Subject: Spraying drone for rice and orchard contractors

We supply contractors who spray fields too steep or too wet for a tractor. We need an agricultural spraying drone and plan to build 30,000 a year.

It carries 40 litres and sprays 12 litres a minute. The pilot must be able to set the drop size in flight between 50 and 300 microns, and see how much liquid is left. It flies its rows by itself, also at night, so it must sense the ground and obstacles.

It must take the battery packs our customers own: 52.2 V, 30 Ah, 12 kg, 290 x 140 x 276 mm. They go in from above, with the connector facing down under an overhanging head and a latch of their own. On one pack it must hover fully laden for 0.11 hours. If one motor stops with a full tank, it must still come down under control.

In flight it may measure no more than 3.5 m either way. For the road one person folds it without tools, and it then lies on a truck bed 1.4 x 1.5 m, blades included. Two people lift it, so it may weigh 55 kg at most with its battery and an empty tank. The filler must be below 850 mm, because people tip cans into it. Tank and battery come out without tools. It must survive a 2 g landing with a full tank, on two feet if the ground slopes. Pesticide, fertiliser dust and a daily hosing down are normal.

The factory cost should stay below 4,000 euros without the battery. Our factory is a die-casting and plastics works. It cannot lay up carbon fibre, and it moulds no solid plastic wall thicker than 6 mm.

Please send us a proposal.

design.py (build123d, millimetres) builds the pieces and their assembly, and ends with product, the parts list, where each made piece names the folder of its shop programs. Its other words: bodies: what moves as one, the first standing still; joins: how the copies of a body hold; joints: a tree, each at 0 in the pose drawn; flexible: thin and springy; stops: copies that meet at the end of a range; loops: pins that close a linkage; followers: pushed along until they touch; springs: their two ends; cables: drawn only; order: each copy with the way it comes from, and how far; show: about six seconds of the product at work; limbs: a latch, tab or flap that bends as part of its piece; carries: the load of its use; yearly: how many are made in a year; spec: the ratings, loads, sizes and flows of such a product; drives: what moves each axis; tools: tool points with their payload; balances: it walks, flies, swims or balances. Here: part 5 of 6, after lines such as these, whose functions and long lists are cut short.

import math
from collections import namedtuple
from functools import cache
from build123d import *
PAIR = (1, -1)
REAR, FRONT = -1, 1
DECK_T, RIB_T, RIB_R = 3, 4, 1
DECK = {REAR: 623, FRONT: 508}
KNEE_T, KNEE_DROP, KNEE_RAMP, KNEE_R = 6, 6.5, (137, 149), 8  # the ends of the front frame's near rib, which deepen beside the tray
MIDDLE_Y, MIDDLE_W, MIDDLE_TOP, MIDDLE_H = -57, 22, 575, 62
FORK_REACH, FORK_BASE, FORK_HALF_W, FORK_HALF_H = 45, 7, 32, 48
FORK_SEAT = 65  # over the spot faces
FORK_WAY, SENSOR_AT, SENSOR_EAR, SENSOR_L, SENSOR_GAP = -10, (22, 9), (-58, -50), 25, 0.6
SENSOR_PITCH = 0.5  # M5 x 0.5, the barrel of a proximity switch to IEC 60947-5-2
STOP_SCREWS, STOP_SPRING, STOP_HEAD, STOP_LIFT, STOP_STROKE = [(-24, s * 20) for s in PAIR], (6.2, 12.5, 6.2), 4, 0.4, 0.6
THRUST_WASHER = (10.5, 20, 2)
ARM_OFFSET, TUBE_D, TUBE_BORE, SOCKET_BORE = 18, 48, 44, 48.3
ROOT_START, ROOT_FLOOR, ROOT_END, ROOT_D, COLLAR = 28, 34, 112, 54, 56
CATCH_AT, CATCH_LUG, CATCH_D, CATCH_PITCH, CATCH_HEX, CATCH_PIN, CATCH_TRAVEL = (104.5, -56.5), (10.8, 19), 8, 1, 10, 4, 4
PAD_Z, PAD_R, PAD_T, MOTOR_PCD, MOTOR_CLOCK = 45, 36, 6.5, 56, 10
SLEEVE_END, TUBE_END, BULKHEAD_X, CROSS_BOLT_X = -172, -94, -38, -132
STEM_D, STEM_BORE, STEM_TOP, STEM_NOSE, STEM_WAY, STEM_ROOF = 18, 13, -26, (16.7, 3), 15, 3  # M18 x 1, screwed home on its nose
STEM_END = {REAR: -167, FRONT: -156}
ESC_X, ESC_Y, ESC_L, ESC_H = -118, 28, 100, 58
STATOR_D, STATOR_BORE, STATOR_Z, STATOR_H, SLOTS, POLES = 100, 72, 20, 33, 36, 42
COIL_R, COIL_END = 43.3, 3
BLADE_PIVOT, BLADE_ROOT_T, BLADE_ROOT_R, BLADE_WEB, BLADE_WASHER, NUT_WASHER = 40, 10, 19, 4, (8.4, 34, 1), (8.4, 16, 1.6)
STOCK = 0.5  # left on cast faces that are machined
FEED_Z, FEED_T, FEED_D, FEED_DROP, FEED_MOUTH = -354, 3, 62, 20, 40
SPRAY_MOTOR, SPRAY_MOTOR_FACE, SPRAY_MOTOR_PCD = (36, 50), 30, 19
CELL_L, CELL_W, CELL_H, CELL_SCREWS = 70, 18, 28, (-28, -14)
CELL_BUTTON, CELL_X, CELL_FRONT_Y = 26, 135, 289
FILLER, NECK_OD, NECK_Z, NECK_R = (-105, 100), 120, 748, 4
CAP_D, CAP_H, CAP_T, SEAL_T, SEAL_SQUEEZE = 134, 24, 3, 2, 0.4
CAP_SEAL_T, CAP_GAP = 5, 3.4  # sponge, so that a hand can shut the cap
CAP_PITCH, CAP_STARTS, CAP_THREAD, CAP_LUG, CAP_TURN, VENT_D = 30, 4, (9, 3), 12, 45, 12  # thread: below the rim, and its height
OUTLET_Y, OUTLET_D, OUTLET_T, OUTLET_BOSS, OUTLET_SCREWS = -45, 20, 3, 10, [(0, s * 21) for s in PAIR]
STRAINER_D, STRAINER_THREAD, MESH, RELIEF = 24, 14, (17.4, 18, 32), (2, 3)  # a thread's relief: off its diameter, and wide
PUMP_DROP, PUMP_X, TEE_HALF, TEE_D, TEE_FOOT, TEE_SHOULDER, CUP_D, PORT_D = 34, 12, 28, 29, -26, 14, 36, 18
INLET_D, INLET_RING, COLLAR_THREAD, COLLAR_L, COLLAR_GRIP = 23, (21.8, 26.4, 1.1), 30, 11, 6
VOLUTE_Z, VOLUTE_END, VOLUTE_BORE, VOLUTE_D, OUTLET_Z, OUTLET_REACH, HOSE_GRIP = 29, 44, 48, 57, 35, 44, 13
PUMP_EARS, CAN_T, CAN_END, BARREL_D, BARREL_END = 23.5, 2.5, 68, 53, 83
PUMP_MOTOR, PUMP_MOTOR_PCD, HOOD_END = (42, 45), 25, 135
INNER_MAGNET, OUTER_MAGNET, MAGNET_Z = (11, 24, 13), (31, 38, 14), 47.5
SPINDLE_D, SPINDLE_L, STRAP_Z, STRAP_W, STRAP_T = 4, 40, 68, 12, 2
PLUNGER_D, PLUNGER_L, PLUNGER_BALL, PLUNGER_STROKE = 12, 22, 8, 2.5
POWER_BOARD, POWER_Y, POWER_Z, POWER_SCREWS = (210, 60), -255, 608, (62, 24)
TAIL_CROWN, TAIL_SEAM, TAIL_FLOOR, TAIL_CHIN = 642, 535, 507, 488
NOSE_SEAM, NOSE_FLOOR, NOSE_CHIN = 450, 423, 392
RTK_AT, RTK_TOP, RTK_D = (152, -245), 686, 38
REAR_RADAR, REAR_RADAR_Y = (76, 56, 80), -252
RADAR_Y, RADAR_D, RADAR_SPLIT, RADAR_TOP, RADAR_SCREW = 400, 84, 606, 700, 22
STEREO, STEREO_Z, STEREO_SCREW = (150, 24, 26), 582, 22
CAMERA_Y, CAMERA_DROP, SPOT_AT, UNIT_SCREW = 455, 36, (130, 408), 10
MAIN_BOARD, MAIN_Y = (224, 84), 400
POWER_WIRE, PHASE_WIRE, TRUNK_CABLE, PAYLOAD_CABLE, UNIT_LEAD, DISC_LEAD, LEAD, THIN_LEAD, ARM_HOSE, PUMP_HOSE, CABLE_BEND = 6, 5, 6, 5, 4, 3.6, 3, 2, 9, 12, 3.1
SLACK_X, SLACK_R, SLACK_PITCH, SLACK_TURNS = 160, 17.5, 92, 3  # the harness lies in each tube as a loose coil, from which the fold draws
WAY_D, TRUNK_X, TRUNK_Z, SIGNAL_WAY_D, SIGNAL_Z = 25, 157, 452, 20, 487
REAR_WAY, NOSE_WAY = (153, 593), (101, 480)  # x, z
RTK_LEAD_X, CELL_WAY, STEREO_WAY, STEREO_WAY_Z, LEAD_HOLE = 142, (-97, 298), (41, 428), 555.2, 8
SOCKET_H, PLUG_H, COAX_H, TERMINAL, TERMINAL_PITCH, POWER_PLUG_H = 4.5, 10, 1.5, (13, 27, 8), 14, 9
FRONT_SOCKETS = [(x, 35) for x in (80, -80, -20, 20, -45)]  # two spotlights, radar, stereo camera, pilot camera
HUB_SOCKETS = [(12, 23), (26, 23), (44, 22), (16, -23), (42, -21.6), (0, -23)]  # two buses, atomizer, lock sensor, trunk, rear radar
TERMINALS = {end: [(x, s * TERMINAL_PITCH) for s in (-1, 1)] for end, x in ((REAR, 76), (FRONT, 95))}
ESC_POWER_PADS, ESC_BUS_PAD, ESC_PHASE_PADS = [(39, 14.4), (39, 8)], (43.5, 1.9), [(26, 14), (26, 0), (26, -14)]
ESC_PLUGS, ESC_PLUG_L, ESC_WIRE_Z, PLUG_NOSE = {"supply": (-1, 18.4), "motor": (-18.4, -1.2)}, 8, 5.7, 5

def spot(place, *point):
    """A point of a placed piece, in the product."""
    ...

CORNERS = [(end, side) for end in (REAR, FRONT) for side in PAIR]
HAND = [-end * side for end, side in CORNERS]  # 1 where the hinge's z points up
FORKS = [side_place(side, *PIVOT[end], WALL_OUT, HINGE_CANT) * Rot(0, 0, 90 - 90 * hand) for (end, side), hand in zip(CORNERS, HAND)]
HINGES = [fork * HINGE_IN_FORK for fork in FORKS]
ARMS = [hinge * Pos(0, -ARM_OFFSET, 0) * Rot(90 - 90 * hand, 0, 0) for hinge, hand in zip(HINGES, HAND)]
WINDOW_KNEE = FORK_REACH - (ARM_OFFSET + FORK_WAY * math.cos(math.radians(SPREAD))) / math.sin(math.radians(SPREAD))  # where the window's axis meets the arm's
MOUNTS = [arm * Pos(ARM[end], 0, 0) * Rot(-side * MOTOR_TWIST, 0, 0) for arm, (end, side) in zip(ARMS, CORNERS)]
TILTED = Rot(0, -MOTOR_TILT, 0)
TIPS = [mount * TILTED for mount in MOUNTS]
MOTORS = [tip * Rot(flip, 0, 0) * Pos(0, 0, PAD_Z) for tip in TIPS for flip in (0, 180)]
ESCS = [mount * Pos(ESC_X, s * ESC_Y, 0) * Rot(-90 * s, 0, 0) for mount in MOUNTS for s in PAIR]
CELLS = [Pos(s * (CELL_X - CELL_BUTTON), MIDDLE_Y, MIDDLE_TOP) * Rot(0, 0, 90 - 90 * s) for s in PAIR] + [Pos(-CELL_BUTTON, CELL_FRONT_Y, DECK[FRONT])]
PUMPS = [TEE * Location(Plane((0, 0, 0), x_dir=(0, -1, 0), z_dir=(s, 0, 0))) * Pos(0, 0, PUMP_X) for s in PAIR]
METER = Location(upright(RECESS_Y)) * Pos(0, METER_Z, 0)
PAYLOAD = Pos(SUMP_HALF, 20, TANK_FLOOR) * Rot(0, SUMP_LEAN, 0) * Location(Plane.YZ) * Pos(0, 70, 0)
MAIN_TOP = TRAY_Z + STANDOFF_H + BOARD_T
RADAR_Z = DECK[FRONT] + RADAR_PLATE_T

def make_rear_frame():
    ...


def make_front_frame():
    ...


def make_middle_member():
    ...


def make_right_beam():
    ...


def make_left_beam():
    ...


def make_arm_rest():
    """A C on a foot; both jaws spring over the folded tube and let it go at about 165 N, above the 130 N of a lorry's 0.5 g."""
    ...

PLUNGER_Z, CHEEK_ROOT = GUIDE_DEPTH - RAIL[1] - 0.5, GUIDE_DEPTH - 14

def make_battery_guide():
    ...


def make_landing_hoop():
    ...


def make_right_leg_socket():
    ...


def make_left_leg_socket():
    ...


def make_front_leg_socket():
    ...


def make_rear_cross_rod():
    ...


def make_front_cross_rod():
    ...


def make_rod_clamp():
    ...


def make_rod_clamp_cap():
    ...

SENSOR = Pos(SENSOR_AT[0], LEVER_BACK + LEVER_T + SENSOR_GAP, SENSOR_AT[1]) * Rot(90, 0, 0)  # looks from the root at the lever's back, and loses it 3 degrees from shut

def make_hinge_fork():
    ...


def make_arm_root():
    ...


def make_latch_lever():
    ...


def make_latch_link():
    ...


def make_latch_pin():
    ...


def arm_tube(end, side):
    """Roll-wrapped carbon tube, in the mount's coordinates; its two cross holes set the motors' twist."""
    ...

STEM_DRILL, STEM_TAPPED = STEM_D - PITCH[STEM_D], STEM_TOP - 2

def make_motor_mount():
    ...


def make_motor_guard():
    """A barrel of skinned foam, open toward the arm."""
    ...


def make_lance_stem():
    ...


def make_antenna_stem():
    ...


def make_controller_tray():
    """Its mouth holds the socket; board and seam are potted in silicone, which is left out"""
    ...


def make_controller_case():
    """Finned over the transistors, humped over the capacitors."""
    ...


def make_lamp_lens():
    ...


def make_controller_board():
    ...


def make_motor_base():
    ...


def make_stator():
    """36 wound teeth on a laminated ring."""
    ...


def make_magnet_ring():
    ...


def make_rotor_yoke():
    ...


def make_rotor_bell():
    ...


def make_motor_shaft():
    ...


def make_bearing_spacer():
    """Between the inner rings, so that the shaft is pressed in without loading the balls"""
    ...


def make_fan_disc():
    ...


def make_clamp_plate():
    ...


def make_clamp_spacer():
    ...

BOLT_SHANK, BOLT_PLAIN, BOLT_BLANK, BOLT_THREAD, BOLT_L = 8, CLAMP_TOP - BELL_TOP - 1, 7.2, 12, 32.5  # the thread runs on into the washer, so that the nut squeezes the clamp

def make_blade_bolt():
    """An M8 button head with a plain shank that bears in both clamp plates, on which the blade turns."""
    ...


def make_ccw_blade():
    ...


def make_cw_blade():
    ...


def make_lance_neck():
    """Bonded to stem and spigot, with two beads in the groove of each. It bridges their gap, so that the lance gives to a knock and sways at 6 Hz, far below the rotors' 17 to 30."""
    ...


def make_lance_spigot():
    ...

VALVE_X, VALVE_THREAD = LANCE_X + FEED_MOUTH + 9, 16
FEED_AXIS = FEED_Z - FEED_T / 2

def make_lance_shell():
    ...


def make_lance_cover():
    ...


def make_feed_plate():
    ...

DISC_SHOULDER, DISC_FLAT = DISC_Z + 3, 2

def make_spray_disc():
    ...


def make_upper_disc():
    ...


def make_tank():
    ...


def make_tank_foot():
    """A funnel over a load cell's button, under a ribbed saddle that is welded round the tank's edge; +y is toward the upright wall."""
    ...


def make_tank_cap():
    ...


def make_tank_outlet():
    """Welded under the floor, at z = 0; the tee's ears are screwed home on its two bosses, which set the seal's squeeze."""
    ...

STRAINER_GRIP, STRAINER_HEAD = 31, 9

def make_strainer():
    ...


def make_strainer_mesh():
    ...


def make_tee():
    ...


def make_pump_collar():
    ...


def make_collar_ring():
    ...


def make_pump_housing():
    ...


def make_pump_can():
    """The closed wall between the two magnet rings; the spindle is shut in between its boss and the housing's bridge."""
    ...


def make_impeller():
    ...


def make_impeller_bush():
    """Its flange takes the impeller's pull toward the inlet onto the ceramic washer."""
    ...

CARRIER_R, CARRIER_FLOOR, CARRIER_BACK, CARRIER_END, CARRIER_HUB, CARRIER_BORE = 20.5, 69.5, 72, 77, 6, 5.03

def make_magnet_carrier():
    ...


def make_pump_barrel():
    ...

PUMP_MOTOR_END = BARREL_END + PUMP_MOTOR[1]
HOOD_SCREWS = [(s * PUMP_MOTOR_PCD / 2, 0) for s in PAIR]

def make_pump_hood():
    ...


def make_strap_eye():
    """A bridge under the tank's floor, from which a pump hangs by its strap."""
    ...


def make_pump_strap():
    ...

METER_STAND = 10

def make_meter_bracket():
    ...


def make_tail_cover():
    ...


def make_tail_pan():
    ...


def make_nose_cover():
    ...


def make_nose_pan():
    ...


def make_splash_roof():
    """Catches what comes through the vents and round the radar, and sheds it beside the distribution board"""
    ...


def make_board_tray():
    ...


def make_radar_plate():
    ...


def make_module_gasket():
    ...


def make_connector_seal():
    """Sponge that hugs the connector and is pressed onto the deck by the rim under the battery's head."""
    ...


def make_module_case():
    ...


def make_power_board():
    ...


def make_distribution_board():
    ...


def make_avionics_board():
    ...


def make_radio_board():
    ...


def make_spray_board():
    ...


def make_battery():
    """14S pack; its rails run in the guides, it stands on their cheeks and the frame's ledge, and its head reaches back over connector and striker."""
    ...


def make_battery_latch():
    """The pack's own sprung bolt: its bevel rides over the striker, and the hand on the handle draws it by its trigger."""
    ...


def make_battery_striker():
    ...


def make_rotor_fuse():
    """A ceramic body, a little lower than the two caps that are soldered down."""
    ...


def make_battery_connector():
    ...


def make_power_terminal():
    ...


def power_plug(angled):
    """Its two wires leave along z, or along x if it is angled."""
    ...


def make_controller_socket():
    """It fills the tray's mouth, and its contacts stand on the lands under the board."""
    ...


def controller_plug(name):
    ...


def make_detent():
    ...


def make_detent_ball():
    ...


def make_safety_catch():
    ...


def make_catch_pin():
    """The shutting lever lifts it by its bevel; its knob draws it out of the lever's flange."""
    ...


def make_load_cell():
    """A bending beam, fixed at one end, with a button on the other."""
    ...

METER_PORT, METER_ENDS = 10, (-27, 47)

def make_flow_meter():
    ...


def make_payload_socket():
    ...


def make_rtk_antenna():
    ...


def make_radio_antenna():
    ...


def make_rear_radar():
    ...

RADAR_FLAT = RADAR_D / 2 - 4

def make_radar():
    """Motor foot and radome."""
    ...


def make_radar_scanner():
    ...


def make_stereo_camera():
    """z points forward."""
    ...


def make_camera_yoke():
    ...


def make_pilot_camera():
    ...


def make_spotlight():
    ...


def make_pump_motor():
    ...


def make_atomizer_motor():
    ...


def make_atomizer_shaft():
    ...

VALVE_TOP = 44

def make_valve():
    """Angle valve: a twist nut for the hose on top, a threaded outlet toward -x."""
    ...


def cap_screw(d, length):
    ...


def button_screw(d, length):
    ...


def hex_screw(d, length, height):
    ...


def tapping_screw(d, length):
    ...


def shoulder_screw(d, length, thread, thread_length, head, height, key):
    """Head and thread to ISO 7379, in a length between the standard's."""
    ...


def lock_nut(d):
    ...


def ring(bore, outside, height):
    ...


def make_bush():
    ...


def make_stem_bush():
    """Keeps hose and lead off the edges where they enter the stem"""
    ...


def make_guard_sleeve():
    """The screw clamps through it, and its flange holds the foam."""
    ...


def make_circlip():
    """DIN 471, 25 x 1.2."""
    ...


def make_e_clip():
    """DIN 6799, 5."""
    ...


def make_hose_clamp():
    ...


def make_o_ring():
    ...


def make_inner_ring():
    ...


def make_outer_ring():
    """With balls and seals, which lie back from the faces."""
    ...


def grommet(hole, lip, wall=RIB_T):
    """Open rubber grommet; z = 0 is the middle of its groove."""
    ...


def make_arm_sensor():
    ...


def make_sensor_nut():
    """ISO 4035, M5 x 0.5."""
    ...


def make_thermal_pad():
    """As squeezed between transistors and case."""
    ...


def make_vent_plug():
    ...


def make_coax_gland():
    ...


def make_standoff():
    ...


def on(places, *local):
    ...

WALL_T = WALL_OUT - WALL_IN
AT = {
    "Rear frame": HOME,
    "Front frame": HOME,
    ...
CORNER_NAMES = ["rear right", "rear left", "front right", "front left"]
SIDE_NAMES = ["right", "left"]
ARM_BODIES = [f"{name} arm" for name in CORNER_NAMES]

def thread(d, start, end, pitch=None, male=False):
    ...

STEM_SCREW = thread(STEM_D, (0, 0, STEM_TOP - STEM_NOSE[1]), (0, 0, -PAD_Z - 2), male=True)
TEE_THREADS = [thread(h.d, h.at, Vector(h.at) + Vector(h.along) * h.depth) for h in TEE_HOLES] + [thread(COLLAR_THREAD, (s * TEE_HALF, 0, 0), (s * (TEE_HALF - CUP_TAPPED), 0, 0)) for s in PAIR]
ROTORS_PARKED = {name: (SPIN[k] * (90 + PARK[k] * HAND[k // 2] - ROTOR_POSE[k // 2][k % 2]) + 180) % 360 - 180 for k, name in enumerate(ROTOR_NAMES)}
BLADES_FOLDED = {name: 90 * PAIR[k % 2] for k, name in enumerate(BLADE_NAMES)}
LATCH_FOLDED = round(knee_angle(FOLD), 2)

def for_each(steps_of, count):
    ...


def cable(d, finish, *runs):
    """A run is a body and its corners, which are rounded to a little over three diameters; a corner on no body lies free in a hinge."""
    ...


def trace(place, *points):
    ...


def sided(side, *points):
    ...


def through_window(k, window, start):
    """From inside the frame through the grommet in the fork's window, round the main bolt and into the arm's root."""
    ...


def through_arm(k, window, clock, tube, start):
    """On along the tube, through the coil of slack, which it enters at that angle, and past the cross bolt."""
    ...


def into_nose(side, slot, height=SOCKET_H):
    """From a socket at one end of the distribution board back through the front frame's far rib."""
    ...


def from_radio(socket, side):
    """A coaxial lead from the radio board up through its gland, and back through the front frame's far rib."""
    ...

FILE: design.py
def over_guide(side, dx, dz):
    """The trunk: out of the rear frame, past the battery's rail and over the middle member."""
    return sided(side, (REAR_WAY[0] + dx, -205, REAR_WAY[1] + dz), (160.3 + dx, -140, 589.6 + dz), (160.3 + dx, -38 + dz / 5, 587 + dz))


def signal_way(side, dx, dz):
    """Backward through the upper hole in the front frame's near rib."""
    return sided(side, *[(TRUNK_X + dx, y, SIGNAL_Z + dz) for y in (296, 225)])


def under_power_board(side, socket, drop, height=SOCKET_H):
    x, y = socket
    return sided(side, (x, POWER_Y + y, POWER_Z - height), (x, POWER_Y + y, POWER_Z - drop))


def onto_main_board(slot, rise, height=SOCKET_H):
    x, y = FRONT_SOCKETS[slot]
    return [(x, MAIN_Y + y, MAIN_TOP + rise), (x, MAIN_Y + y, MAIN_TOP + height)]


def rotor_cables(m):
    """Two power wires and a bus lead to a speed controller's supply plug, and three phase leads from its motor plug to the stator."""
    k, deck, plug_x = m // 2, PAIR[m % 2], ESC_L / 2 + ESC_PLUG_L
    (end, side), arm, half = CORNERS[k], ARM_BODIES[k], MOUNTS[k] * Rot(90 - 90 * deck, 0, 0)
    cables = []
    for pole, (finish, window_y, tube_y) in enumerate((("red rubber", -3.3, 8), ("black rubber", 3.3, 10))):
        (_, pad_y), (x, y) = ESC_POWER_PADS[pole], TERMINALS[end][m % 2]
        y, z = POWER_Y + y - side * PAIR[pole] * TERMINAL_PITCH / 2, POWER_Z - TERMINAL[2] - POWER_PLUG_H / 2
        feed, start = sided(side, (x, y, z - POWER_PLUG_H), (x, y, z - POWER_PLUG_H - 25)), -40
        if end == FRONT:
            dx, dz = 3.2 * PAIR[pole] * deck * HAND[k], -3.15 - 3.15 * deck
            feed = sided(side, (x + POWER_PLUG_H, y, z), (REAR_WAY[0] + dx, y - 2, REAR_WAY[1] + dz)) + over_guide(side, dx, dz) + sided(side, (TRUNK_X + dx, 235, TRUNK_Z + dz + 2.1))
            start = dx - 34
        far = tube_y + 2 * CABLE_BEND * POWER_WIRE + 0.6
        loop = trace(half, (6, tube_y, -pad_y), (6, far, -pad_y), (-26, far, -pad_y)) + trace(ESCS[m], (plug_x + 6, pad_y, ESC_WIRE_Z), (plug_x, pad_y, ESC_WIRE_Z))
        cables.append(cable(POWER_WIRE, finish, ("frame", *feed), *through_arm(k, (deck * window_y, -6 * deck), 90 * (pole - deck) - 45, (deck * tube_y, -deck * pad_y), start), (arm, *loop)))
    feed = under_power_board(side, HUB_SOCKETS[m % 2], 52 + 2 * deck) + sided(side, (105, -238, POWER_Z - 52 - 2 * deck)) if end == REAR else into_nose(side, m % 2)
    loop = trace(half, (-20, 4.6, -5.2), (-20, ESC_Y + ESC_WIRE_Z, -ESC_BUS_PAD[1])) + trace(ESCS[m], (plug_x, ESC_BUS_PAD[1], ESC_WIRE_Z))
    cables.append(cable(LEAD, "grey rubber", ("frame", *feed), *through_arm(k, (0, -1.6 * deck), -90 * deck, (4.6 * deck, -5.2 * deck), -50), (arm, *loop)))
    for phase in range(len(ESC_PHASE_PADS)):
        mouth, coil = -4.5 - 5.3 * phase, Rot(0, 0, 80 + 10 * phase) * Pos(COIL_R, 0, 0)
        points = trace(ESCS[m], (plug_x, mouth, ESC_WIRE_Z), (plug_x + 14, mouth, ESC_WIRE_Z)) + trace(MOTORS[m] * coil, (0, 0, -PAD_Z - mouth), (0, 0, STATOR_Z - COIL_END))
        cables.append(cable(PHASE_WIRE, "black rubber", (arm, *points)))
    return cables


def corner_cables(k):
    """The lead down the stem to the atomizer or the antenna, and the lock sensor's, whose slack is a loop in the arm's root."""
    (end, side), arm, hand = CORNERS[k], ARM_BODIES[k], HAND[k]
    stem_way = [spot(MOUNTS[k], TUBE_END, -6.5 * hand, 0), spot(TIPS[k], 0, 4.6, 0)]
    if end == REAR:
        d, feed, sensor = DISC_LEAD, under_power_board(side, HUB_SOCKETS[2], 58, PLUG_H) + sided(side, (105, -240, POWER_Z - 58)), under_power_board(side, HUB_SOCKETS[3], 56) + sided(side, (105, -272, POWER_Z - 56))
        stem_way += trace(TIPS[k], (0, 4.6, -237), (-20, 7.5, -250), (-73, 4, FEED_Z + SPRAY_MOTOR[1] + 1))
    else:
        d, feed, sensor = THIN_LEAD, from_radio(k % 2, side), into_nose(side, 3)
        stem_way += trace(TIPS[k], (0, 4.6, STEM_END[FRONT]))
    (x, z), y = SENSOR_AT, -ARM_OFFSET - 13
    loop = trace(HINGES[k], (ROOT_FLOOR + 26, y, z - 13), (ROOT_END - 12, y, z - 13), (ROOT_END - 12, y, z), (x, y, z)) + trace(HINGES[k] * SENSOR, (0, 0, -SENSOR_L))
    return [cable(d, "black rubber", ("frame", *feed), *through_arm(k, (-4.5 * hand, 0), 90 + 90 * hand, (-6.5 * hand, 0), -45), (arm, *stem_way)),
            cable(THIN_LEAD, "black rubber", ("frame", *sensor), *through_window(k, (-8.3 * hand, 0), -42), (arm, *loop))]


def side_cables(k):
    """Trunk, positioning antenna, load cell, spotlight and both hoses of one side."""
    side, hand = PAIR[k], HAND[k]
    (inlet, outlet), hose_y = trace(METER, *[(side * METER_PORT, y, METER_STAND + 8) for y in METER_ENDS]), 8 * hand
    trunk = into_nose(side, 5, PLUG_H) + signal_way(side, 3.2, 2) + over_guide(side, 3.2, 6.3)[::-1] + sided(side, (REAR_WAY[0] + 3.2, -281, REAR_WAY[1] + 6.3), (136, -279, 580), (100, -279, 557))
    coax = from_radio(2 + k, side) + signal_way(side, -3.2, 4) + over_guide(side, -3.2, 6.3)[::-1] + sided(side, (RTK_LEAD_X, RTK_AT[1], 599), (RTK_LEAD_X, RTK_AT[1], DECK[REAR]))
    cell = into_nose(side, 2) + signal_way(side, -5.5, 0) + sided(side, (152.2, -32, 586), (152.2, -52, 586), (CELL_X - CELL_BUTTON + CELL_L / 2 + 1, MIDDLE_Y - 2, 586))
    lamp = sided(side, (*SPOT_AT, NOSE_FLOOR), (*SPOT_AT, 464), (120, 435, 464)) + onto_main_board(k, 20)
    to_fork = [outlet, *sided(side, (METER_PORT, outlet[1], 506), (45, -58, 505), (165, -58, 490), (222, -115, 500)), *trace(FORKS[k], (80, -6 * hand, 29), (40, 0, WINDOW_KNEE))]
    to_valve = trace(ARMS[k], (ROOT_FLOOR, hose_y, 0), (ROOT_END, hose_y, 0), (SLACK_X, 0, 0), (SLACK_X + SLACK_TURNS * SLACK_PITCH, 0, 0)) + trace(MOUNTS[k], (SLEEVE_END, 8 * hand, 0), (-115, 8 * hand, 0), (-50, -1.7, 0))
    to_valve += trace(TIPS[k], (0, -1.7, 0), (0, -1.7, -241), (VALVE_X, 0, -278), (VALVE_X, 0, FEED_AXIS + VALVE_TOP))
    from_pump = trace(PUMPS[k], (OUTLET_REACH, 0, OUTLET_Z), (OUTLET_REACH + 42, 0, OUTLET_Z)) + sided(side, (18, -122, 300), (METER_PORT, inlet[1], 380)) + [inlet]
    return [cable(TRUNK_CABLE, "black rubber", ("frame", *trunk, *under_power_board(side, HUB_SOCKETS[4], 51, PLUG_H)[::-1])), cable(THIN_LEAD, "black rubber", ("frame", *coax)),
            cable(LEAD, "grey rubber", ("frame", *cell)), cable(LEAD, "black rubber", ("frame", *lamp)), cable(PUMP_HOSE, "#d8d8d0 rubber", ("tank", *from_pump)),
            cable(ARM_HOSE, "#d8d8d0 rubber", ("frame", *to_fork, spot(ARMS[k], -13.4, hose_y, 0)), (ARM_BODIES[k], *to_valve))]


def payload_lead(port, *points):
    return cable(UNIT_LEAD, "black rubber", ("tank", *points, *trace(PAYLOAD, (9 * port, -52, METER_STAND + 2), (9 * port, -26, METER_STAND + 2))))


CABLES = for_each(rotor_cables, 8) + for_each(corner_cables, 4) + for_each(side_cables, 2) + [
    payload_lead(-1, *trace(PUMPS[0], (0, 0, PUMP_MOTOR_END), (0, 0, HOOD_END + 18)), (152, 5, 215)),
    payload_lead(1, *trace(PUMPS[1], (0, 0, PUMP_MOTOR_END), (0, 0, HOOD_END + 18)), (-152, 29, 224), (135, 29, 224)),
    payload_lead(0, *trace(METER, (17, 20, METER_STAND + 8), (35, 20, METER_STAND + 8)), (35, -45, 365), (35, -83, 336), (40, -82, 255), (135, -82, 250)),
    cable(PAYLOAD_CABLE, "black rubber", ("frame", *into_nose(1, 4, PLUG_H), *signal_way(1, 0, -5), (153, 70, 478), *trace(PAYLOAD, (0, 80, METER_STAND + 2), (0, 34, METER_STAND + 2)))),
    cable(LEAD, "grey rubber", ("frame", *into_nose(-1, 4), (*CELL_WAY, 487), (*CELL_WAY, DECK[FRONT] + 10), spot(CELLS[2], -CELL_L / 2 - 0.5, 0, 10))),
    cable(LEAD, "black rubber", ("frame", (0, REAR_RADAR_Y, TAIL_FLOOR), (0, REAR_RADAR_Y, 540), *under_power_board(1, HUB_SOCKETS[5], 30)[::-1])),
    cable(UNIT_LEAD, "black rubber", ("frame", (0, RADAR_Y, RADAR_Z + 5), (0, RADAR_Y, 486), *onto_main_board(2, 36, PLUG_H))),
    cable(LEAD, "black rubber", ("frame", (STEREO_WAY[0], RADAR_Y + RADAR_FLAT, STEREO_Z), (*STEREO_WAY, STEREO_Z), (*STEREO_WAY, 540), (30, 451, 518), (30, 451, 496), *onto_main_board(3, 30))),
    cable(LEAD, "black rubber", ("frame", (0, CAMERA_Y, NOSE_CHIN), (0, CAMERA_Y, 464), *onto_main_board(4, 20))),
]


# ---------------------------------------------------------------- show
def running(turns):
    return {**{name: 360 * turns + angle for name, angle in ROTORS_PARKED.items()}, **{f"{side} {unit}": 720 * turns for side in SIDE_NAMES for unit in ("pump", "disc")}, "radar": 180 * turns}


SHOW = [{"move": {**running(4), "camera tilt": -60}, "seconds": 3.5, "steady": True},
        {"move": {**BLADES_FOLDED, **{f"{name} catch": CATCH_TRAVEL for name in CORNER_NAMES}}, "seconds": 0.8},
        *[{"move": {f"{end} {side} latch": LATCH_FOLDED for side in SIDE_NAMES}, "seconds": 1.1} for end in ("front", "rear")]]

if __name__ == "__main__":
    assembly = Compound(children=[
        *on(AT["Rear frame"], make_rear_frame()),  # Rear frame
        *on(AT["Front frame"], make_front_frame()),  # Front frame
        *on(AT["Middle member"], make_middle_member()),  # Middle member
        *on(AT["Right beam"], make_right_beam()),  # Right beam
        *on(AT["Left beam"], make_left_beam()),  # Left beam
        *on(AT["Beam screw"], cap_screw(5, 10)),  # Beam screw
        *on(AT["Battery guide"], make_battery_guide()),  # Battery guide
        *on(AT["Guide screw"], tapping_screw(4.2, 13)),  # Guide screw
        *on(AT["Grommet"], grommet(WAY_D, 2)),  # Grommet
        *on(AT["Trunk grommet"], grommet(WAY_D, 2, KNEE_T)),  # Trunk grommet
        *on(AT["Small grommet"], grommet(SIGNAL_WAY_D, 1.2, KNEE_T)),  # Small grommet
        *on(AT["Lead grommet"], grommet(LEAD_HOLE, 0.5, DECK_T)),  # Lead grommet
        *on(AT["Hinge grommet"], grommet(WAY_D, 2, FORK_BASE + WALL_T)),  # Hinge grommet
        *on(AT["Detent"], make_detent()),  # Detent
        *on(AT["Detent ball"], make_detent_ball()),  # Detent ball
        *on(AT["Arm rest"], make_arm_rest()),  # Arm rest
        *on(AT["Rest screw"], tapping_screw(4.2, 13)),  # Rest screw
        *on(AT["Hinge fork"], make_hinge_fork()),  # Hinge fork
        *on(AT["Upper fork bolt"], cap_screw(6, 16)),  # Upper fork bolt
        *on(AT["Lower fork bolt"], cap_screw(6, 30)),  # Lower fork bolt
        *on(AT["Fork nut"], lock_nut(6)),  # Fork nut
        *on(AT["Stop screw"], hex_screw(6, 25, STOP_HEAD)),  # Stop screw
        *on(AT["Stop spring"], ring(*STOP_SPRING)),  # Stop spring
        *on(AT["Stop nut"], lock_nut(6)),  # Stop nut
        *on(AT["Arm sensor"], make_arm_sensor()),  # Arm sensor
        *on(AT["Sensor nut"], make_sensor_nut()),  # Sensor nut
        *on(AT["Landing hoop"], make_landing_hoop()),  # Landing hoop
        *on(AT["Right leg socket"], make_right_leg_socket()),  # Right leg socket
        *on(AT["Left leg socket"], make_left_leg_socket()),  # Left leg socket
        *on(AT["Front leg socket"], make_front_leg_socket()),  # Front leg socket
        *on(AT["Leg bolt"], button_screw(5, 45)),  # Leg bolt
        *on(AT["Leg nut"], lock_nut(5)),  # Leg nut
        *on(AT["Rear cross rod"], make_rear_cross_rod()),  # Rear cross rod
        *on(AT["Front cross rod"], make_front_cross_rod()),  # Front cross rod
        *on(AT["Rod clamp"], make_rod_clamp()),  # Rod clamp
        *on(AT["Rod clamp cap"], make_rod_clamp_cap()),  # Rod clamp cap
        *on(AT["Rod clamp screw"], tapping_screw(3.5, 16)),  # Rod clamp screw
        *on(AT["Arm root"], make_arm_root()),  # Arm root
        *on(AT["Fold bush"], make_bush()),  # Fold bush
        *on(AT["Thrust washer"], ring(*THRUST_WASHER)),  # Thrust washer
        *on(AT["Fold bolt"], shoulder_screw(10, FORK_SEAT, 8, 13, 16, 7, 5)),  # Fold bolt
        *on(AT["Fold nut"], lock_nut(8)),  # Fold nut
        *on(AT["Latch lever"], make_latch_lever()),  # Latch lever
        *on(AT["Lever bolt"], shoulder_screw(6, FORK_SEAT, 5, 9.5, 10, 4.5, 3)),  # Lever bolt
        *on(AT["Lever nut"], lock_nut(5)),  # Lever nut
        *on(AT["Latch link"], make_latch_link()),  # Latch link
        *on(AT["Latch pin"], make_latch_pin()),  # Latch pin
        *on(AT["Pin clip"], make_e_clip()),  # Pin clip
        *on(AT["Safety catch"], make_safety_catch()),  # Safety catch
        *on(AT["Catch pin"], make_catch_pin()),  # Catch pin
        *on(AT["Rear arm tube"], arm_tube(REAR, 1)),  # Rear arm tube
        *on(AT["Left rear arm tube"], arm_tube(REAR, -1)),  # Left rear arm tube
        *on(AT["Front arm tube"], arm_tube(FRONT, 1)),  # Front arm tube
        *on(AT["Left front arm tube"], arm_tube(FRONT, -1)),  # Left front arm tube
        *on(AT["Root screw"], button_screw(5, 10)),  # Root screw
        *on(AT["Motor mount"], make_motor_mount()),  # Motor mount
        *on(AT["Cross bolt"], cap_screw(5, 65)),  # Cross bolt
        *on(AT["Cross nut"], lock_nut(5)),  # Cross nut
        *on(AT["Lance stem"], make_lance_stem()),  # Lance stem
        *on(AT["Antenna stem"], make_antenna_stem()),  # Antenna stem
        *on(AT["Stem bush"], make_stem_bush()),  # Stem bush
        *on(AT["Radio antenna"], make_radio_antenna()),  # Radio antenna
        *on(AT["Motor guard"], make_motor_guard()),  # Motor guard
        *on(AT["Guard sleeve"], make_guard_sleeve()),  # Guard sleeve
        *on(AT["Guard screw"], button_screw(3, 12)),  # Guard screw
        *on(AT["Controller tray"], make_controller_tray()),  # Controller tray
        *on(AT["Controller board"], make_controller_board()),  # Controller board
        *on(AT["Controller socket"], make_controller_socket()),  # Controller socket
        *on(AT["Thermal pad"], make_thermal_pad()),  # Thermal pad
        *on(AT["Controller case"], make_controller_case()),  # Controller case
        *on(AT["Lamp lens"], make_lamp_lens()),  # Lamp lens
        *on(AT["Controller screw"], button_screw(3, 25)),  # Controller screw
        *on(AT["Supply plug"], controller_plug("supply")),  # Supply plug

        *on(AT["Motor plug"], controller_plug("motor")),  # Motor plug
        *on(AT["Motor base"], make_motor_base()),  # Motor base
        *on(AT["Stator"], make_stator()),  # Stator
        *on(AT["Bearing outer ring"], make_outer_ring()),  # Bearing outer ring
        *on(AT["Bearing inner ring"], make_inner_ring()),  # Bearing inner ring
        *on(AT["Bearing spacer"], make_bearing_spacer()),  # Bearing spacer
        *on(AT["Motor screw"], cap_screw(5, 12)),  # Motor screw
        *on(AT["Rotor bell"], make_rotor_bell()),  # Rotor bell
        *on(AT["Rotor yoke"], make_rotor_yoke()),  # Rotor yoke
        *on(AT["Magnet ring"], make_magnet_ring()),  # Magnet ring
        *on(AT["Motor shaft"], make_motor_shaft()),  # Motor shaft
        *on(AT["Circlip"], make_circlip()),  # Circlip
        *on(AT["Fan disc"], make_fan_disc()),  # Fan disc
        *on(AT["Clamp plate"], make_clamp_plate()),  # Clamp plate
        *on(AT["Clamp spacer"], make_clamp_spacer()),  # Clamp spacer
        *on(AT["Clamp screw"], button_screw(5, 30)),  # Clamp screw
        *on(AT["CCW blade"], make_ccw_blade()),  # CCW blade
        *on(AT["CW blade"], make_cw_blade()),  # CW blade
        *on(AT["Blade washer"], ring(*BLADE_WASHER)),  # Blade washer
        *on(AT["Blade bolt"], make_blade_bolt()),  # Blade bolt
        *on(AT["Nut washer"], ring(*NUT_WASHER)),  # Nut washer
        *on(AT["Blade nut"], lock_nut(8)),  # Blade nut
        *on(AT["Lance neck"], make_lance_neck()),  # Lance neck
        *on(AT["Lance spigot"], make_lance_spigot()),  # Lance spigot
        *on(AT["Lance shell"], make_lance_shell()),  # Lance shell
        *on(AT["Lance cover"], make_lance_cover()),  # Lance cover
        *on(AT["Lance screw"], tapping_screw(2.9, 16)),  # Lance screw
        *on(AT["Atomizer motor"], make_atomizer_motor()),  # Atomizer motor
        *on(AT["Atomizer shaft"], make_atomizer_shaft()),  # Atomizer shaft
        *on(AT["Feed plate"], make_feed_plate()),  # Feed plate
        *on(AT["Atomizer screw"], button_screw(3, 8)),  # Atomizer screw
        *on(AT["Anti-drip valve"], make_valve()),  # Anti-drip valve
        *on(AT["Spray disc"], make_spray_disc()),  # Spray disc
        *on(AT["Upper disc"], make_upper_disc()),  # Upper disc
        *on(AT["Disc nut"], lock_nut(4)),  # Disc nut
        *on(AT["Load cell"], make_load_cell()),  # Load cell
        *on(AT["Cell screw"], cap_screw(4, 20)),  # Cell screw
        *on(AT["Tank"], make_tank()),  # Tank
        *on(AT["Tank foot"], make_tank_foot()),  # Tank foot
        *on(AT["Tank cap"], make_tank_cap()),  # Tank cap
        *on(AT["Cap seal"], ring(NECK_OD - 14, NECK_OD, CAP_SEAL_T)),  # Cap seal
        *on(AT["Vent plug"], make_vent_plug()),  # Vent plug
        *on(AT["Tank outlet"], make_tank_outlet()),  # Tank outlet
        *on(AT["Strainer"], make_strainer()),  # Strainer
        *on(AT["Strainer mesh"], make_strainer_mesh()),  # Strainer mesh
        *on(AT["Strainer seal"], ring(STRAINER_D, STRAINER_GRIP, SEAL_T + SEAL_SQUEEZE)),  # Strainer seal
        *on(AT["Outlet seal"], ring(OUTLET_D, TEE_D + 1, SEAL_T + SEAL_SQUEEZE)),  # Outlet seal
        *on(AT["Tee"], make_tee()),  # Tee
        *on(AT["Tee screw"], tapping_screw(4.2, 13)),  # Tee screw
        *on(AT["Inlet seal"], ring(PORT_D, 28, SEAL_T + SEAL_SQUEEZE)),  # Inlet seal
        *on(AT["Pump collar"], make_pump_collar()),  # Pump collar
        *on(AT["Collar ring"], make_collar_ring()),  # Collar ring
        *on(AT["Pump housing"], make_pump_housing()),  # Pump housing
        *on(AT["Hose end"], ring(9, PUMP_HOSE, HOSE_GRIP)),  # Hose end
        *on(AT["Hose clamp"], make_hose_clamp()),  # Hose clamp
        *on(AT["Pump O-ring"], make_o_ring()),  # Pump O-ring
        *on(AT["Pump can"], make_pump_can()),  # Pump can
        *on(AT["Spindle"], ring(0, SPINDLE_D, SPINDLE_L)),  # Spindle
        *on(AT["Impeller washer"], ring(SPINDLE_D + 0.1, 8, 1)),  # Impeller washer
        *on(AT["Impeller"], make_impeller()),  # Impeller
        *on(AT["Impeller bush"], make_impeller_bush()),  # Impeller bush
        *on(AT["Inner magnet"], ring(*INNER_MAGNET)),  # Inner magnet
        *on(AT["Outer magnet"], ring(*OUTER_MAGNET)),  # Outer magnet
        *on(AT["Magnet carrier"], make_magnet_carrier()),  # Magnet carrier
        *on(AT["Pump barrel"], make_pump_barrel()),  # Pump barrel
        *on(AT["Pump screw"], tapping_screw(2.9, 13)),  # Pump screw
        *on(AT["Pump motor"], make_pump_motor()),  # Pump motor
        *on(AT["Pump motor shaft"], ring(0, 5, BARREL_END + 28 - CARRIER_FLOOR)),  # Pump motor shaft
        *on(AT["Pump motor screw"], button_screw(3, 8)),  # Pump motor screw
        *on(AT["Pump hood"], make_pump_hood()),  # Pump hood
        *on(AT["Hood screw"], cap_screw(3, 8)),  # Hood screw
        *on(AT["Strap eye"], make_strap_eye()),  # Strap eye
        *on(AT["Pump strap"], make_pump_strap()),  # Pump strap
        *on(AT["Meter bracket"], make_meter_bracket()),  # Meter bracket
        *on(AT["Flow meter"], make_flow_meter()),  # Flow meter
        *on(AT["Payload socket"], make_payload_socket()),  # Payload socket
        *on(AT["Meter screw"], tapping_screw(3.5, 9.5)),  # Meter screw
        *on(AT["Battery"], make_battery()),  # Battery
        *on(AT["Battery latch"], make_battery_latch()),  # Battery latch
        *on(AT["Battery striker"], make_battery_striker()),  # Battery striker
        *on(AT["Striker screw"], button_screw(4, 8)),  # Striker screw
        *on(AT["Power board"], make_power_board()),  # Power board
        *on(AT["Battery connector"], make_battery_connector()),  # Battery connector
        *on(AT["Connector seal"], make_connector_seal()),  # Connector seal
        *on(AT["Rotor fuse"], make_rotor_fuse()),  # Rotor fuse
        *on(AT["Power terminal"], make_power_terminal()),  # Power terminal
        *on(AT["Straight plug"], power_plug(False)),  # Straight plug
        *on(AT["Angled plug"], power_plug(True)),  # Angled plug
        *on(AT["Power board screw"], button_screw(3, 8)),  # Power board screw
        *on(AT["Positioning antenna"], make_rtk_antenna()),  # Positioning antenna
        *on(AT["Antenna screw"], button_screw(3, 8)),  # Antenna screw
        *on(AT["Tail cover"], make_tail_cover()),  # Tail cover
        *on(AT["Tail screw"], tapping_screw(3.5, 13)),  # Tail screw
        *on(AT["Tail pan"], make_tail_pan()),  # Tail pan
        *on(AT["Pan screw"], button_screw(3, 8)),  # Pan screw
        *on(AT["Rear radar"], make_rear_radar()),  # Rear radar
        *on(AT["Board tray"], make_board_tray()),  # Board tray
        *on(AT["Tray screw"], button_screw(3, 12)),  # Tray screw
        *on(AT["Standoff"], make_standoff()),  # Standoff
        *on(AT["Distribution board"], make_distribution_board()),  # Distribution board
        *on(AT["Board screw"], button_screw(3, 6)),  # Board screw
        *on(AT["Module case"], make_module_case()),  # Module case
        *on(AT["Module vent"], make_vent_plug()),  # Module vent
        *on(AT["Coax gland"], make_coax_gland()),  # Coax gland
        *on(AT["Module gasket"], make_module_gasket()),  # Module gasket
        *on(AT["Module screw"], button_screw(3, 8)),  # Module screw
        *on(AT["Radio board"], make_radio_board()),  # Radio board
        *on(AT["Avionics board"], make_avionics_board()),  # Avionics board
        *on(AT["Spray board"], make_spray_board()),  # Spray board
        *on(AT["Module board screw"], cap_screw(2.5, 5)),  # Module board screw
        *on(AT["Radar plate"], make_radar_plate()),  # Radar plate
        *on(AT["Radar screw"], button_screw(4, 10)),  # Radar screw
        *on(AT["Splash roof"], make_splash_roof()),  # Splash roof
        *on(AT["Roof screw"], button_screw(4, 16)),  # Roof screw
        *on(AT["Radar"], make_radar()),  # Radar
        *on(AT["Radar scanner"], make_radar_scanner()),  # Radar scanner
        *on(AT["Stereo camera"], make_stereo_camera()),  # Stereo camera
        *on(AT["Stereo screw"], cap_screw(3, 25)),  # Stereo screw
        *on(AT["Nose cover"], make_nose_cover()),  # Nose cover
        *on(AT["Nose screw"], button_screw(4, 10)),  # Nose screw
        *on(AT["Nose pan"], make_nose_pan()),  # Nose pan
        *on(AT["Spotlight"], make_spotlight()),  # Spotlight
        *on(AT["Camera yoke"], make_camera_yoke()),  # Camera yoke
        *on(AT["Pilot camera"], make_pilot_camera()),  # Pilot camera
        *on(AT["Sensor screw"], button_screw(3, 8)),  # Sensor screw
    ])

product = {
    "name": "Coaxial agricultural spraying drone, 40 litres",
    "yearly": 30000,
    "pieces": {
        "Rear frame": {"folder": "rear_frame", "material": "aluminium A380", "finish": "black paint"},
        "Front frame": {"folder": "front_frame", "material": "aluminium A380", "finish": "black paint"},
        "Middle member": {"folder": "middle_member", "material": "aluminium A380", "finish": "black paint"},
        "Right beam": {"folder": "right_beam", "material": "aluminium 6061-T6", "finish": "black anodised"},
        "Left beam": {"folder": "left_beam", "material": "aluminium 6061-T6", "finish": "black anodised"},
        "Beam screw": {"bought": "ISO4762 M5x10", "finish": "stainless steel"},
        "Battery guide": {"folder": "battery_guide", "material": "PA6-GF30", "finish": "black plastic", "threads": [thread(PLUNGER_D, (0, 0, PLUNGER_Z - 1), (0, 0, PLUNGER_Z - 15))]},
        "Guide screw": {"bought": "TAPPING 4.2x13", "finish": "stainless steel"},
        "Grommet": {"bought": "open grommet, hole 25, bore 21, wall 4, EPDM", "finish": "black rubber", "material": "rubber EPDM", "grams": 2},
        "Trunk grommet": {"bought": "open grommet, hole 25, bore 21, wall 6, EPDM", "finish": "black rubber", "material": "rubber EPDM", "grams": 2.4},
        "Small grommet": {"bought": "open grommet, hole 20, bore 16, wall 6, EPDM", "finish": "black rubber", "material": "rubber EPDM", "grams": 1.6},
        "Lead grommet": {"bought": "split grommet, hole 8, bore 4, wall 3, EPDM", "finish": "black rubber", "material": "rubber EPDM", "grams": 0.4},
        "Hinge grommet": {"bought": "open grommet, hole 25, bore 21, wall 14, EPDM", "finish": "black rubber", "material": "rubber EPDM", "grams": 4},
        "Detent": {"bought": "ball plunger M12 x 1.5 x 22, slot, stainless, 12 to 25 N", "material": "stainless steel", "finish": "stainless steel", "grams": 14.8, "threads": [thread(PLUNGER_D, (0, 0, -PLUNGER_L), (0, 0, 0), male=True)]},
        "Detent ball": {"bought": "ball plunger M12 x 1.5 x 22, slot, stainless, 12 to 25 N", "material": "hardened stainless steel 440C", "finish": "stainless steel", "grams": 2.1},
        "Arm rest": {"folder": "arm_rest", "material": "PA6-GF30", "finish": "black plastic"},
        "Rest screw": {"bought": "TAPPING 4.2x13", "finish": "stainless steel"},
        "Hinge fork": {"folder": "hinge_fork", "material": "aluminium A380", "finish": "black paint"},
        "Upper fork bolt": {"bought": "ISO4762 M6x16", "finish": "stainless steel"},
        "Lower fork bolt": {"bought": "ISO4762 M6x30", "finish": "stainless steel"},
        "Fork nut": {"bought": "ISO7040 M6", "finish": "stainless steel"},
        "Stop screw": {"bought": "ISO4017 M6x25", "finish": "stainless steel"},
        "Stop spring": {"bought": "stack of 8 disc springs DIN 2093 A, 12.5 x 6.2 x 0.7, nested in pairs, stainless, free length 6.8, 910 N at 6.2", "material": "stainless spring steel 301", "finish": "stainless steel", "grams": 4.1},
        "Stop nut": {"bought": "ISO7040 M6", "finish": "stainless steel"},
        "Arm sensor": {"bought": "inductive proximity switch M5 x 0.5, 25 long, 12 V, 1.5 mm on all metals", "finish": "stainless steel", "grams": 3, "threads": [thread(5, (0, 0, 0), (0, 0, -SENSOR_L), SENSOR_PITCH, male=True)]},
        "Sensor nut": {"bought": "ISO4035 M5x0.5", "finish": "stainless steel"},
        "Landing hoop": {"folder": "landing_hoop", "material": "aluminium 6063-T6", "finish": "#30343c paint"},
        "Right leg socket": {"folder": "right_leg_socket", "material": "aluminium A380", "finish": "black paint"},
        "Left leg socket": {"folder": "left_leg_socket", "material": "aluminium A380", "finish": "black paint"},
        "Front leg socket": {"folder": "front_leg_socket", "material": "aluminium A380", "finish": "black paint"},
        "Leg bolt": {"bought": "ISO7380 M5x45", "finish": "stainless steel"},
        "Leg nut": {"bought": "ISO7040 M5", "finish": "stainless steel"},
        "Rear cross rod": {"folder": "rear_cross_rod", "material": "aluminium 6061-T6", "finish": "black anodised"},
        "Front cross rod": {"folder": "front_cross_rod", "material": "aluminium 6061-T6", "finish": "black anodised"},
        "Rod clamp": {"folder": "rod_clamp", "material": "PA6-GF30", "finish": "black plastic"},
        "Rod clamp cap": {"folder": "rod_clamp_cap", "material": "PA6-GF30", "finish": "black plastic"},
        "Rod clamp screw": {"bought": "TAPPING 3.5x16", "finish": "stainless steel"},
        "Arm root": {"folder": "arm_root", "material": "aluminium A380", "finish": "black paint"},
        "Fold bush": {"bought": "flanged composite bush 10 x 12 x 7, flange 18", "finish": "tin", "grams": 3},
        "Thrust washer": {"bought": "ptfe washer M10, 10.5 x 20 x 2", "finish": "white plastic", "material": "PTFE", "grams": 1},
        "Fold bolt": {"bought": "shoulder screw 10 x 65, M8, 12.9, zinc flake", "finish": "zinc steel", "grams": 55, "threads": [thread(8, (0, 0, -FORK_SEAT), (0, 0, -FORK_SEAT - 13), male=True)]},
        "Fold nut": {"bought": "ISO7040 M8", "finish": "stainless steel"},
        "Latch lever": {"folder": "latch_lever", "material": "aluminium A380", "finish": "black paint"},
        "Lever bolt": {"bought": "shoulder screw 6 x 65, M5, 12.9, zinc flake", "finish": "zinc steel", "grams": 18, "threads": [thread(5, (0, 0, -FORK_SEAT), (0, 0, -FORK_SEAT - 9.5), male=True)]},
        "Lever nut": {"bought": "ISO7040 M5", "finish": "stainless steel"},
        "Latch link": {"folder": "latch_link", "material": "structural steel S355", "finish": "zinc steel"},
        "Latch pin": {"folder": "latch_pin", "material": "stainless steel 304", "finish": "stainless steel"},
        "Pin clip": {"bought": "DIN6799 5", "finish": "stainless steel"},
        "Safety catch": {"bought": "spring latch plunger M8x1, bevelled pin 4, travel 4, 4 to 10 N, stainless", "material": "stainless steel", "finish": "stainless steel", "grams": 9, "threads": [thread(CATCH_D, (0, 0, 0), (0, 0, -CATCH_D), CATCH_PITCH, True)]},
        "Catch pin": {"bought": "spring latch plunger M8x1, bevelled pin 4, travel 4, 4 to 10 N, stainless", "finish": "black plastic", "grams": 5},
        "Rear arm tube": {"bought": "carbon fibre tube 48 x 44 x 584, ends glass-wrapped and ground, cross-drilled right-hand", "finish": "#26282c plastic", "material": "carbon fibre", "grams": 261},
        "Left rear arm tube": {"bought": "carbon fibre tube 48 x 44 x 584, ends glass-wrapped and ground, cross-drilled left-hand", "finish": "#26282c plastic", "material": "carbon fibre", "grams": 261},
        "Front arm tube": {"bought": "carbon fibre tube 48 x 44 x 680, ends glass-wrapped and ground, cross-drilled right-hand", "finish": "#26282c plastic", "material": "carbon fibre", "grams": 305},
        "Left front arm tube": {"bought": "carbon fibre tube 48 x 44 x 680, ends glass-wrapped and ground, cross-drilled left-hand", "finish": "#26282c plastic", "material": "carbon fibre", "grams": 305},
        "Root screw": {"bought": "ISO7380 M5x10", "finish": "stainless steel"},
        "Motor mount": {"folder": "motor_mount", "material": "aluminium A380", "finish": "black paint", "threads": [thread(STEM_D, spot(TILTED, 0, 0, -PAD_Z), spot(TILTED, 0, 0, STEM_TAPPED))]},
        "Cross bolt": {"bought": "ISO4762 M5x65", "finish": "stainless steel"},
        "Cross nut": {"bought": "ISO7040 M5", "finish": "stainless steel"},
        "Lance stem": {"folder": "lance_stem", "material": "aluminium 6061-T6", "finish": "black anodised", "threads": [STEM_SCREW]},
        "Antenna stem": {"folder": "antenna_stem", "material": "aluminium 6061-T6", "finish": "black anodised", "threads": [STEM_SCREW]},
        "Stem bush": {"bought": "flanged cable bush 13 x 15 x 2.8, nylon", "finish": "black plastic", "material": "PA6", "grams": 0.3},
        "Radio antenna": {"bought": "sleeve dipole antenna 2.4 / 5.8 GHz", "finish": "black plastic", "grams": 18},
        "Motor guard": {"folder": "motor_guard", "material": "foam", "finish": "#2e3035 plastic"},
        "Guard sleeve": {"bought": "flanged spacer sleeve 3.2 x 6 x 6, flange 9 x 1", "finish": "black anodised", "material": "aluminium", "grams": 0.5},
        "Guard screw": {"bought": "ISO7380 M3x12", "finish": "stainless steel"},
        "Controller tray": {"folder": "controller_tray", "material": "PA6-GF30 V0", "finish": "black plastic"},
        "Controller board": {"folder": "controller_board", "material": "FR4", "finish": "green"},
        "Controller socket": {"bought": "sealed board socket, 5 power contacts 80 V 100 A and 4 signal contacts", "finish": "black plastic", "grams": 16},
        "Thermal pad": {"bought": "thermal gap pad 34 x 44 x 1.2, self-adhesive", "finish": "grey rubber", "material": "silicone", "grams": 2},
        "Controller case": {"folder": "controller_case", "material": "aluminium A380", "finish": "#45484c paint"},
        "Lamp lens": {"folder": "lamp_lens", "material": "PC", "finish": "clear"},
        "Controller screw": {"bought": "ISO7380 M3x25", "finish": "stainless steel"},
        "Supply plug": {"bought": "sealed keyed plug, 2 power contacts 80 V 100 A and 4 signal contacts", "finish": "black plastic", "grams": 6},
        "Motor plug": {"bought": "sealed keyed plug, 3 power contacts 80 V 100 A", "finish": "black plastic", "grams": 6},
        "Motor base": {"folder": "motor_base", "material": "aluminium A380", "finish": "black paint"},
        "Stator": {"bought": "frameless outrunner motor 10033, 48 KV, 52 V 4000 W", "finish": "copper", "grams": 640},
        "Bearing outer ring": {"bought": "sealed ball bearing 6805-2RS C3, 25 x 37 x 7", "material": "bearing steel 100Cr6", "finish": "stainless steel", "grams": 14},
        "Bearing inner ring": {"bought": "sealed ball bearing 6805-2RS C3, 25 x 37 x 7", "material": "bearing steel 100Cr6", "finish": "stainless steel", "grams": 8},
        "Bearing spacer": {"folder": "bearing_spacer", "material": "aluminium 6061-T6", "finish": "aluminium"},
        "Motor screw": {"bought": "ISO4762 M5x12", "finish": "stainless steel"},
        "Rotor bell": {"folder": "rotor_bell", "material": "aluminium A380", "finish": "black paint"},
        "Rotor yoke": {"folder": "rotor_yoke", "material": "mild steel S235", "finish": "#3a3c42 paint"},
        "Magnet ring": {"bought": "frameless outrunner motor 10033, 48 KV, 52 V 4000 W", "finish": "nickel", "grams": 200},
        "Motor shaft": {"folder": "motor_shaft", "material": "stainless steel 304", "finish": "stainless steel"},
        "Circlip": {"bought": "shaft circlip DIN 471 25 x 1.2", "finish": "blackened steel", "material": "spring steel", "grams": 2, "flexible": True},
        "Fan disc": {"folder": "fan_disc", "material": "PA6-GF30", "finish": "black plastic"},
        "Clamp plate": {"folder": "clamp_plate", "material": "aluminium 7075-T6", "finish": "black anodised"},
        "Clamp spacer": {"folder": "clamp_spacer", "material": "aluminium A380", "finish": "black paint"},
        "Clamp screw": {"bought": "ISO7380 M5x30", "finish": "stainless steel"},
        "CCW blade": {"folder": "ccw_blade", "material": "PA6-GF30", "finish": "#34373c plastic"},
        "CW blade": {"folder": "cw_blade", "material": "PA6-GF30", "finish": "#34373c plastic"},
        "Blade washer": {"bought": "ptfe washer M8, 8.4 x 34 x 1", "finish": "white plastic", "material": "PTFE", "grams": 2},
        "Blade bolt": {"folder": "blade_bolt", "material": "stainless steel 304", "finish": "stainless steel", "threads": [thread(8, (0, 0, -BOLT_L), (0, 0, BOLT_THREAD - BOLT_L), male=True)]},
        "Nut washer": {"bought": "ISO7089 M8", "finish": "stainless steel"},
        "Blade nut": {"bought": "ISO7040 M8", "finish": "stainless steel"},
        "Lance neck": {"folder": "lance_neck", "material": "rubber EPDM", "finish": "black rubber"},
        "Lance spigot": {"folder": "lance_spigot", "material": "aluminium 6061-T6", "finish": "black anodised"},
        "Lance shell": {"folder": "lance_shell", "material": "PA6-GF30", "finish": "black plastic"},
        "Lance cover": {"folder": "lance_cover", "material": "PA6-GF30", "finish": "black plastic"},
        "Lance screw": {"bought": "TAPPING 2.9x16", "finish": "stainless steel"},
        "Atomizer motor": {"bought": "sealed brushless motor 36 x 50 with driver, 52 V 350 W", "finish": "aluminium", "grams": 183, "threads": [thread(3, (0, s * SPRAY_MOTOR_PCD / 2, FEED_Z), (0, s * SPRAY_MOTOR_PCD / 2, FEED_Z + 7)) for s in PAIR]},
        "Atomizer shaft": {"bought": "sealed brushless motor 36 x 50 with driver, 52 V 350 W", "finish": "stainless steel", "grams": 7, "threads": [thread(4, (0, 0, DISC_SHOULDER), (0, 0, DISC_SHOULDER - 9), male=True)]},
        "Feed plate": {"folder": "feed_plate", "material": "PP-GF30", "finish": "black plastic", "threads": [thread(8, (FEED_MOUTH, 0, FEED_AXIS), (FEED_MOUTH - VALVE_THREAD - 1, 0, FEED_AXIS))]},
        "Atomizer screw": {"bought": "ISO7380 M3x8", "finish": "stainless steel"},
        "Anti-drip valve": {"bought": "anti-drip check valve, angled, 0.2 bar, on a stainless M8 swivel nipple with its seal", "finish": "dark grey plastic", "grams": 14, "threads": [thread(8, (-9, 0, 0), (-9 - VALVE_THREAD, 0, 0), male=True)]},
        "Spray disc": {"folder": "spray_disc", "material": "PP-GF30", "finish": "#8a8e92 plastic"},
        "Upper disc": {"folder": "upper_disc", "material": "PP-GF30", "finish": "#8a8e92 plastic"},
        "Disc nut": {"bought": "ISO10511 M4", "finish": "stainless steel"},
        "Load cell": {"bought": "bending beam load cell 50 kg", "finish": "aluminium", "grams": 48},
        "Cell screw": {"bought": "ISO4762 M4x20", "finish": "stainless steel"},
        "Tank": {"folder": "tank", "material": "HDPE", "finish": "#dedfda plastic"},
        "Tank foot": {"folder": "tank_foot", "material": "HDPE", "finish": "#dedfda plastic"},
        "Tank cap": {"folder": "tank_cap", "material": "PP", "finish": "#3c3f44 plastic", "threads": [thread(VENT_D, (0, 0, CAP_T + 4), (0, 0, 0))]},
        "Cap seal": {"bought": "flat sealing ring 106 x 120 x 5, closed-cell FKM sponge", "finish": "black rubber", "material": "foam", "grams": 4},
        "Vent plug": {"bought": "breather valve M12 x 1.5 with its O-ring", "finish": "black plastic", "grams": 3, "threads": [thread(12, (0, 0, 0), (0, 0, -8), 1.5, True)]},
        "Tank outlet": {"folder": "tank_outlet", "material": "HDPE", "finish": "#dedfda plastic"},
        "Strainer": {"folder": "strainer", "material": "PP-GF30", "finish": "black plastic", "threads": [thread(STRAINER_D, (0, 0, -STOCK - RELIEF[1] / 2), (0, 0, -STRAINER_THREAD), male=True)]},
        "Strainer mesh": {"bought": "filter sleeve 18 x 32, 50 mesh, stainless 316", "finish": "stainless steel", "material": "stainless steel 316", "grams": 2.5},
        "Strainer seal": {"bought": "flat sealing ring 24 x 31 x 2.4, FKM", "finish": "black rubber", "material": "rubber FKM", "grams": 1.3},
        "Outlet seal": {"bought": "flat sealing ring 20 x 30 x 2.4, FKM", "finish": "black rubber", "material": "rubber FKM", "grams": 1.7},
        "Tee": {"folder": "tee", "material": "PP-GF30", "finish": "black plastic", "threads": TEE_THREADS},
        "Tee screw": {"bought": "TAPPING 4.2x13", "finish": "stainless steel"},
        "Inlet seal": {"bought": "flat sealing ring 18 x 28 x 2.4, FKM", "finish": "black rubber", "material": "rubber FKM", "grams": 1.6},
        "Pump collar": {"folder": "pump_collar", "material": "PP-GF30", "finish": "black plastic", "threads": [thread(COLLAR_THREAD, (0, 0, -STOCK - RELIEF[1] / 2), (0, 0, -COLLAR_L), male=True)]},
        "Collar ring": {"bought": "snap ring, circlip without lugs for a shaft of 23, 21.8 x 26.4 x 1.1, stainless 316", "finish": "stainless steel", "material": "stainless steel 316", "grams": 1.5, "flexible": True},
        "Pump housing": {"folder": "pump_housing", "material": "PP-GF30", "finish": "black plastic"},
        "Hose end": {"bought": "end of the pump hose 9 x 12, TPV", "finish": "#d8d8d0 rubber", "material": "TPE", "grams": 1},
        "Hose clamp": {"bought": "stepless ear clamp 12.3 x 5, stainless", "finish": "stainless steel", "material": "stainless steel", "grams": 1.5},
        "Pump O-ring": {"bought": "ORING 48x2", "material": "rubber FKM"},
        "Pump can": {"folder": "pump_can", "material": "PP-GF30", "finish": "black plastic"},
        "Spindle": {"bought": "ground ceramic rod 4 x 40", "finish": "white plastic", "material": "ceramic", "grams": 2},
        "Impeller washer": {"bought": "ceramic thrust washer 4.1 x 8 x 1", "finish": "white plastic", "material": "ceramic", "grams": 0.2},
        "Impeller": {"folder": "impeller", "material": "PP-GF30", "finish": "white plastic"},
        "Impeller bush": {"bought": "carbon graphite flanged bush 4 x 6.5 x 31.5, flange 8 x 1", "finish": "black plastic", "grams": 1.2},
        "Inner magnet": {"bought": "coaxial magnetic coupling 38 / 24, 0.3 N m, inner ring sheathed", "finish": "white plastic", "grams": 32},
        "Outer magnet": {"bought": "coaxial magnetic coupling 38 / 24, 0.3 N m, inner ring sheathed", "finish": "nickel", "grams": 39},
        "Magnet carrier": {"folder": "magnet_carrier", "material": "aluminium 6061-T6", "finish": "aluminium"},
        "Pump barrel": {"folder": "pump_barrel", "material": "PP-GF30", "finish": "black plastic"},
        "Pump screw": {"bought": "TAPPING 2.9x13", "finish": "stainless steel"},
        "Pump motor": {"bought": "sealed brushless motor 42 x 45 with driver, IP67, 52 V 150 W", "finish": "aluminium", "grams": 234, "threads": [thread(3, (0, x, BARREL_END), (0, x, BARREL_END + 8)) for x, _ in HOOD_SCREWS] + [thread(3, (x, 0, PUMP_MOTOR_END), (x, 0, PUMP_MOTOR_END - 8)) for x, _ in HOOD_SCREWS]},
        "Pump motor shaft": {"bought": "sealed brushless motor 42 x 45 with driver, IP67, 52 V 150 W", "finish": "stainless steel", "grams": 6},
        "Pump motor screw": {"bought": "ISO7380 M3x8", "finish": "stainless steel"},
        "Pump hood": {"folder": "pump_hood", "material": "PP-GF30", "finish": "black plastic"},
        "Hood screw": {"bought": "ISO4762 M3x8", "finish": "stainless steel"},
        "Strap eye": {"folder": "strap_eye", "material": "HDPE", "finish": "#dedfda plastic"},
        "Pump strap": {"bought": "rubber tension strap 12 x 2 x 180", "finish": "black rubber", "material": "rubber EPDM", "grams": 5},
        "Meter bracket": {"folder": "meter_bracket", "material": "HDPE", "finish": "#dedfda plastic"},
        "Flow meter": {"bought": "two-channel electromagnetic flow meter 12 L/min, 12 V, with twist nuts for its hoses", "finish": "black plastic", "grams": 90},
        "Payload socket": {"bought": "sealed three-way distributor with a 12-pin socket, 60 V 10 A", "finish": "black plastic", "grams": 30},
        "Meter screw": {"bought": "TAPPING 3.5x9.5", "finish": "stainless steel"},
        "Battery": {"bought": "lithium battery pack 14S 52.2 V 30 Ah with switch, fuse, protection, thermistor and spring latch", "finish": "#4a4d50 plastic", "grams": 11975},
        "Battery latch": {"bought": "lithium battery pack 14S 52.2 V 30 Ah with switch, fuse, protection, thermistor and spring latch", "finish": "black anodised", "grams": 25},
        "Battery striker": {"bought": "latch striker, wire loop 3 x 18 x 19 on a plate 44 x 14 x 2, stainless", "material": "stainless steel", "finish": "stainless steel", "grams": 12},
        "Striker screw": {"bought": "ISO7380 M4x8", "finish": "stainless steel"},
        "Power board": {"folder": "power_board", "material": "FR4", "finish": "green"},
        "Battery connector": {"bought": "blind-mate battery connector, 9 contacts and 2 guide pins on a carrier that floats 1 mm, 80 V 500 A", "finish": "gold", "grams": 110},
        "Connector seal": {"folder": "connector_seal", "material": "foam", "finish": "black rubber"},
        "Rotor fuse": {"bought": "quick surface-mount power fuse 100 A, 75 V DC, 12 x 10 x 5", "finish": "white plastic", "material": "ceramic", "grams": 2},
        "Power terminal": {"bought": "insulated two-pole board socket, keyed, 80 V 100 A", "finish": "yellow plastic", "grams": 8},
        "Straight plug": {"bought": "insulated two-pole plug, keyed, straight, 80 V 100 A", "finish": "yellow plastic", "grams": 8},
        "Angled plug": {"bought": "insulated two-pole plug, keyed, angled, 80 V 100 A", "finish": "yellow plastic", "grams": 8},
        "Power board screw": {"bought": "ISO7380 M3x8", "finish": "stainless steel"},
        "Positioning antenna": {"bought": "helical GNSS antenna 38 x 63", "finish": "#aeb2b6 plastic", "grams": 35, "threads": [thread(3, (-6, s * UNIT_SCREW, 0), (-6, s * UNIT_SCREW, 8)) for s in PAIR]},
        "Antenna screw": {"bought": "ISO7380 M3x8", "finish": "stainless steel"},
        "Tail cover": {"folder": "tail_cover", "material": "ASA", "finish": "#aeb2b6 plastic"},
        "Tail screw": {"bought": "TAPPING 3.5x13", "finish": "stainless steel"},
        "Tail pan": {"folder": "tail_pan", "material": "ASA", "finish": "#aeb2b6 plastic"},
        "Pan screw": {"bought": "ISO7380 M3x8", "finish": "stainless steel"},
        "Rear radar": {"bought": "rear and downward radar 24 GHz, 12 V 4 W", "finish": "#8e8c8c plastic", "grams": 210, "threads": [thread(3, (s * 2 * UNIT_SCREW, 0, 0), (s * 2 * UNIT_SCREW, 0, -8)) for s in PAIR]},
        "Board tray": {"folder": "board_tray", "material": "aluminium 5052-H32", "finish": "black anodised"},
        "Tray screw": {"bought": "ISO7380 M3x12", "finish": "stainless steel"},
        "Standoff": {"bought": "STANDOFF M3x12", "finish": "stainless steel"},
        "Distribution board": {"folder": "distribution_board", "material": "FR4", "finish": "green"},
        "Board screw": {"bought": "ISO7380 M3x6", "finish": "stainless steel"},
        "Module case": {"folder": "module_case", "material": "aluminium A380", "finish": "#45484c paint"},
        "Module vent": {"bought": "membrane vent M12 x 1.5 with its O-ring, IP67", "finish": "black plastic", "grams": 3, "threads": [thread(VENT_D, (0, 0, 0), (0, 0, -8), male=True)]},
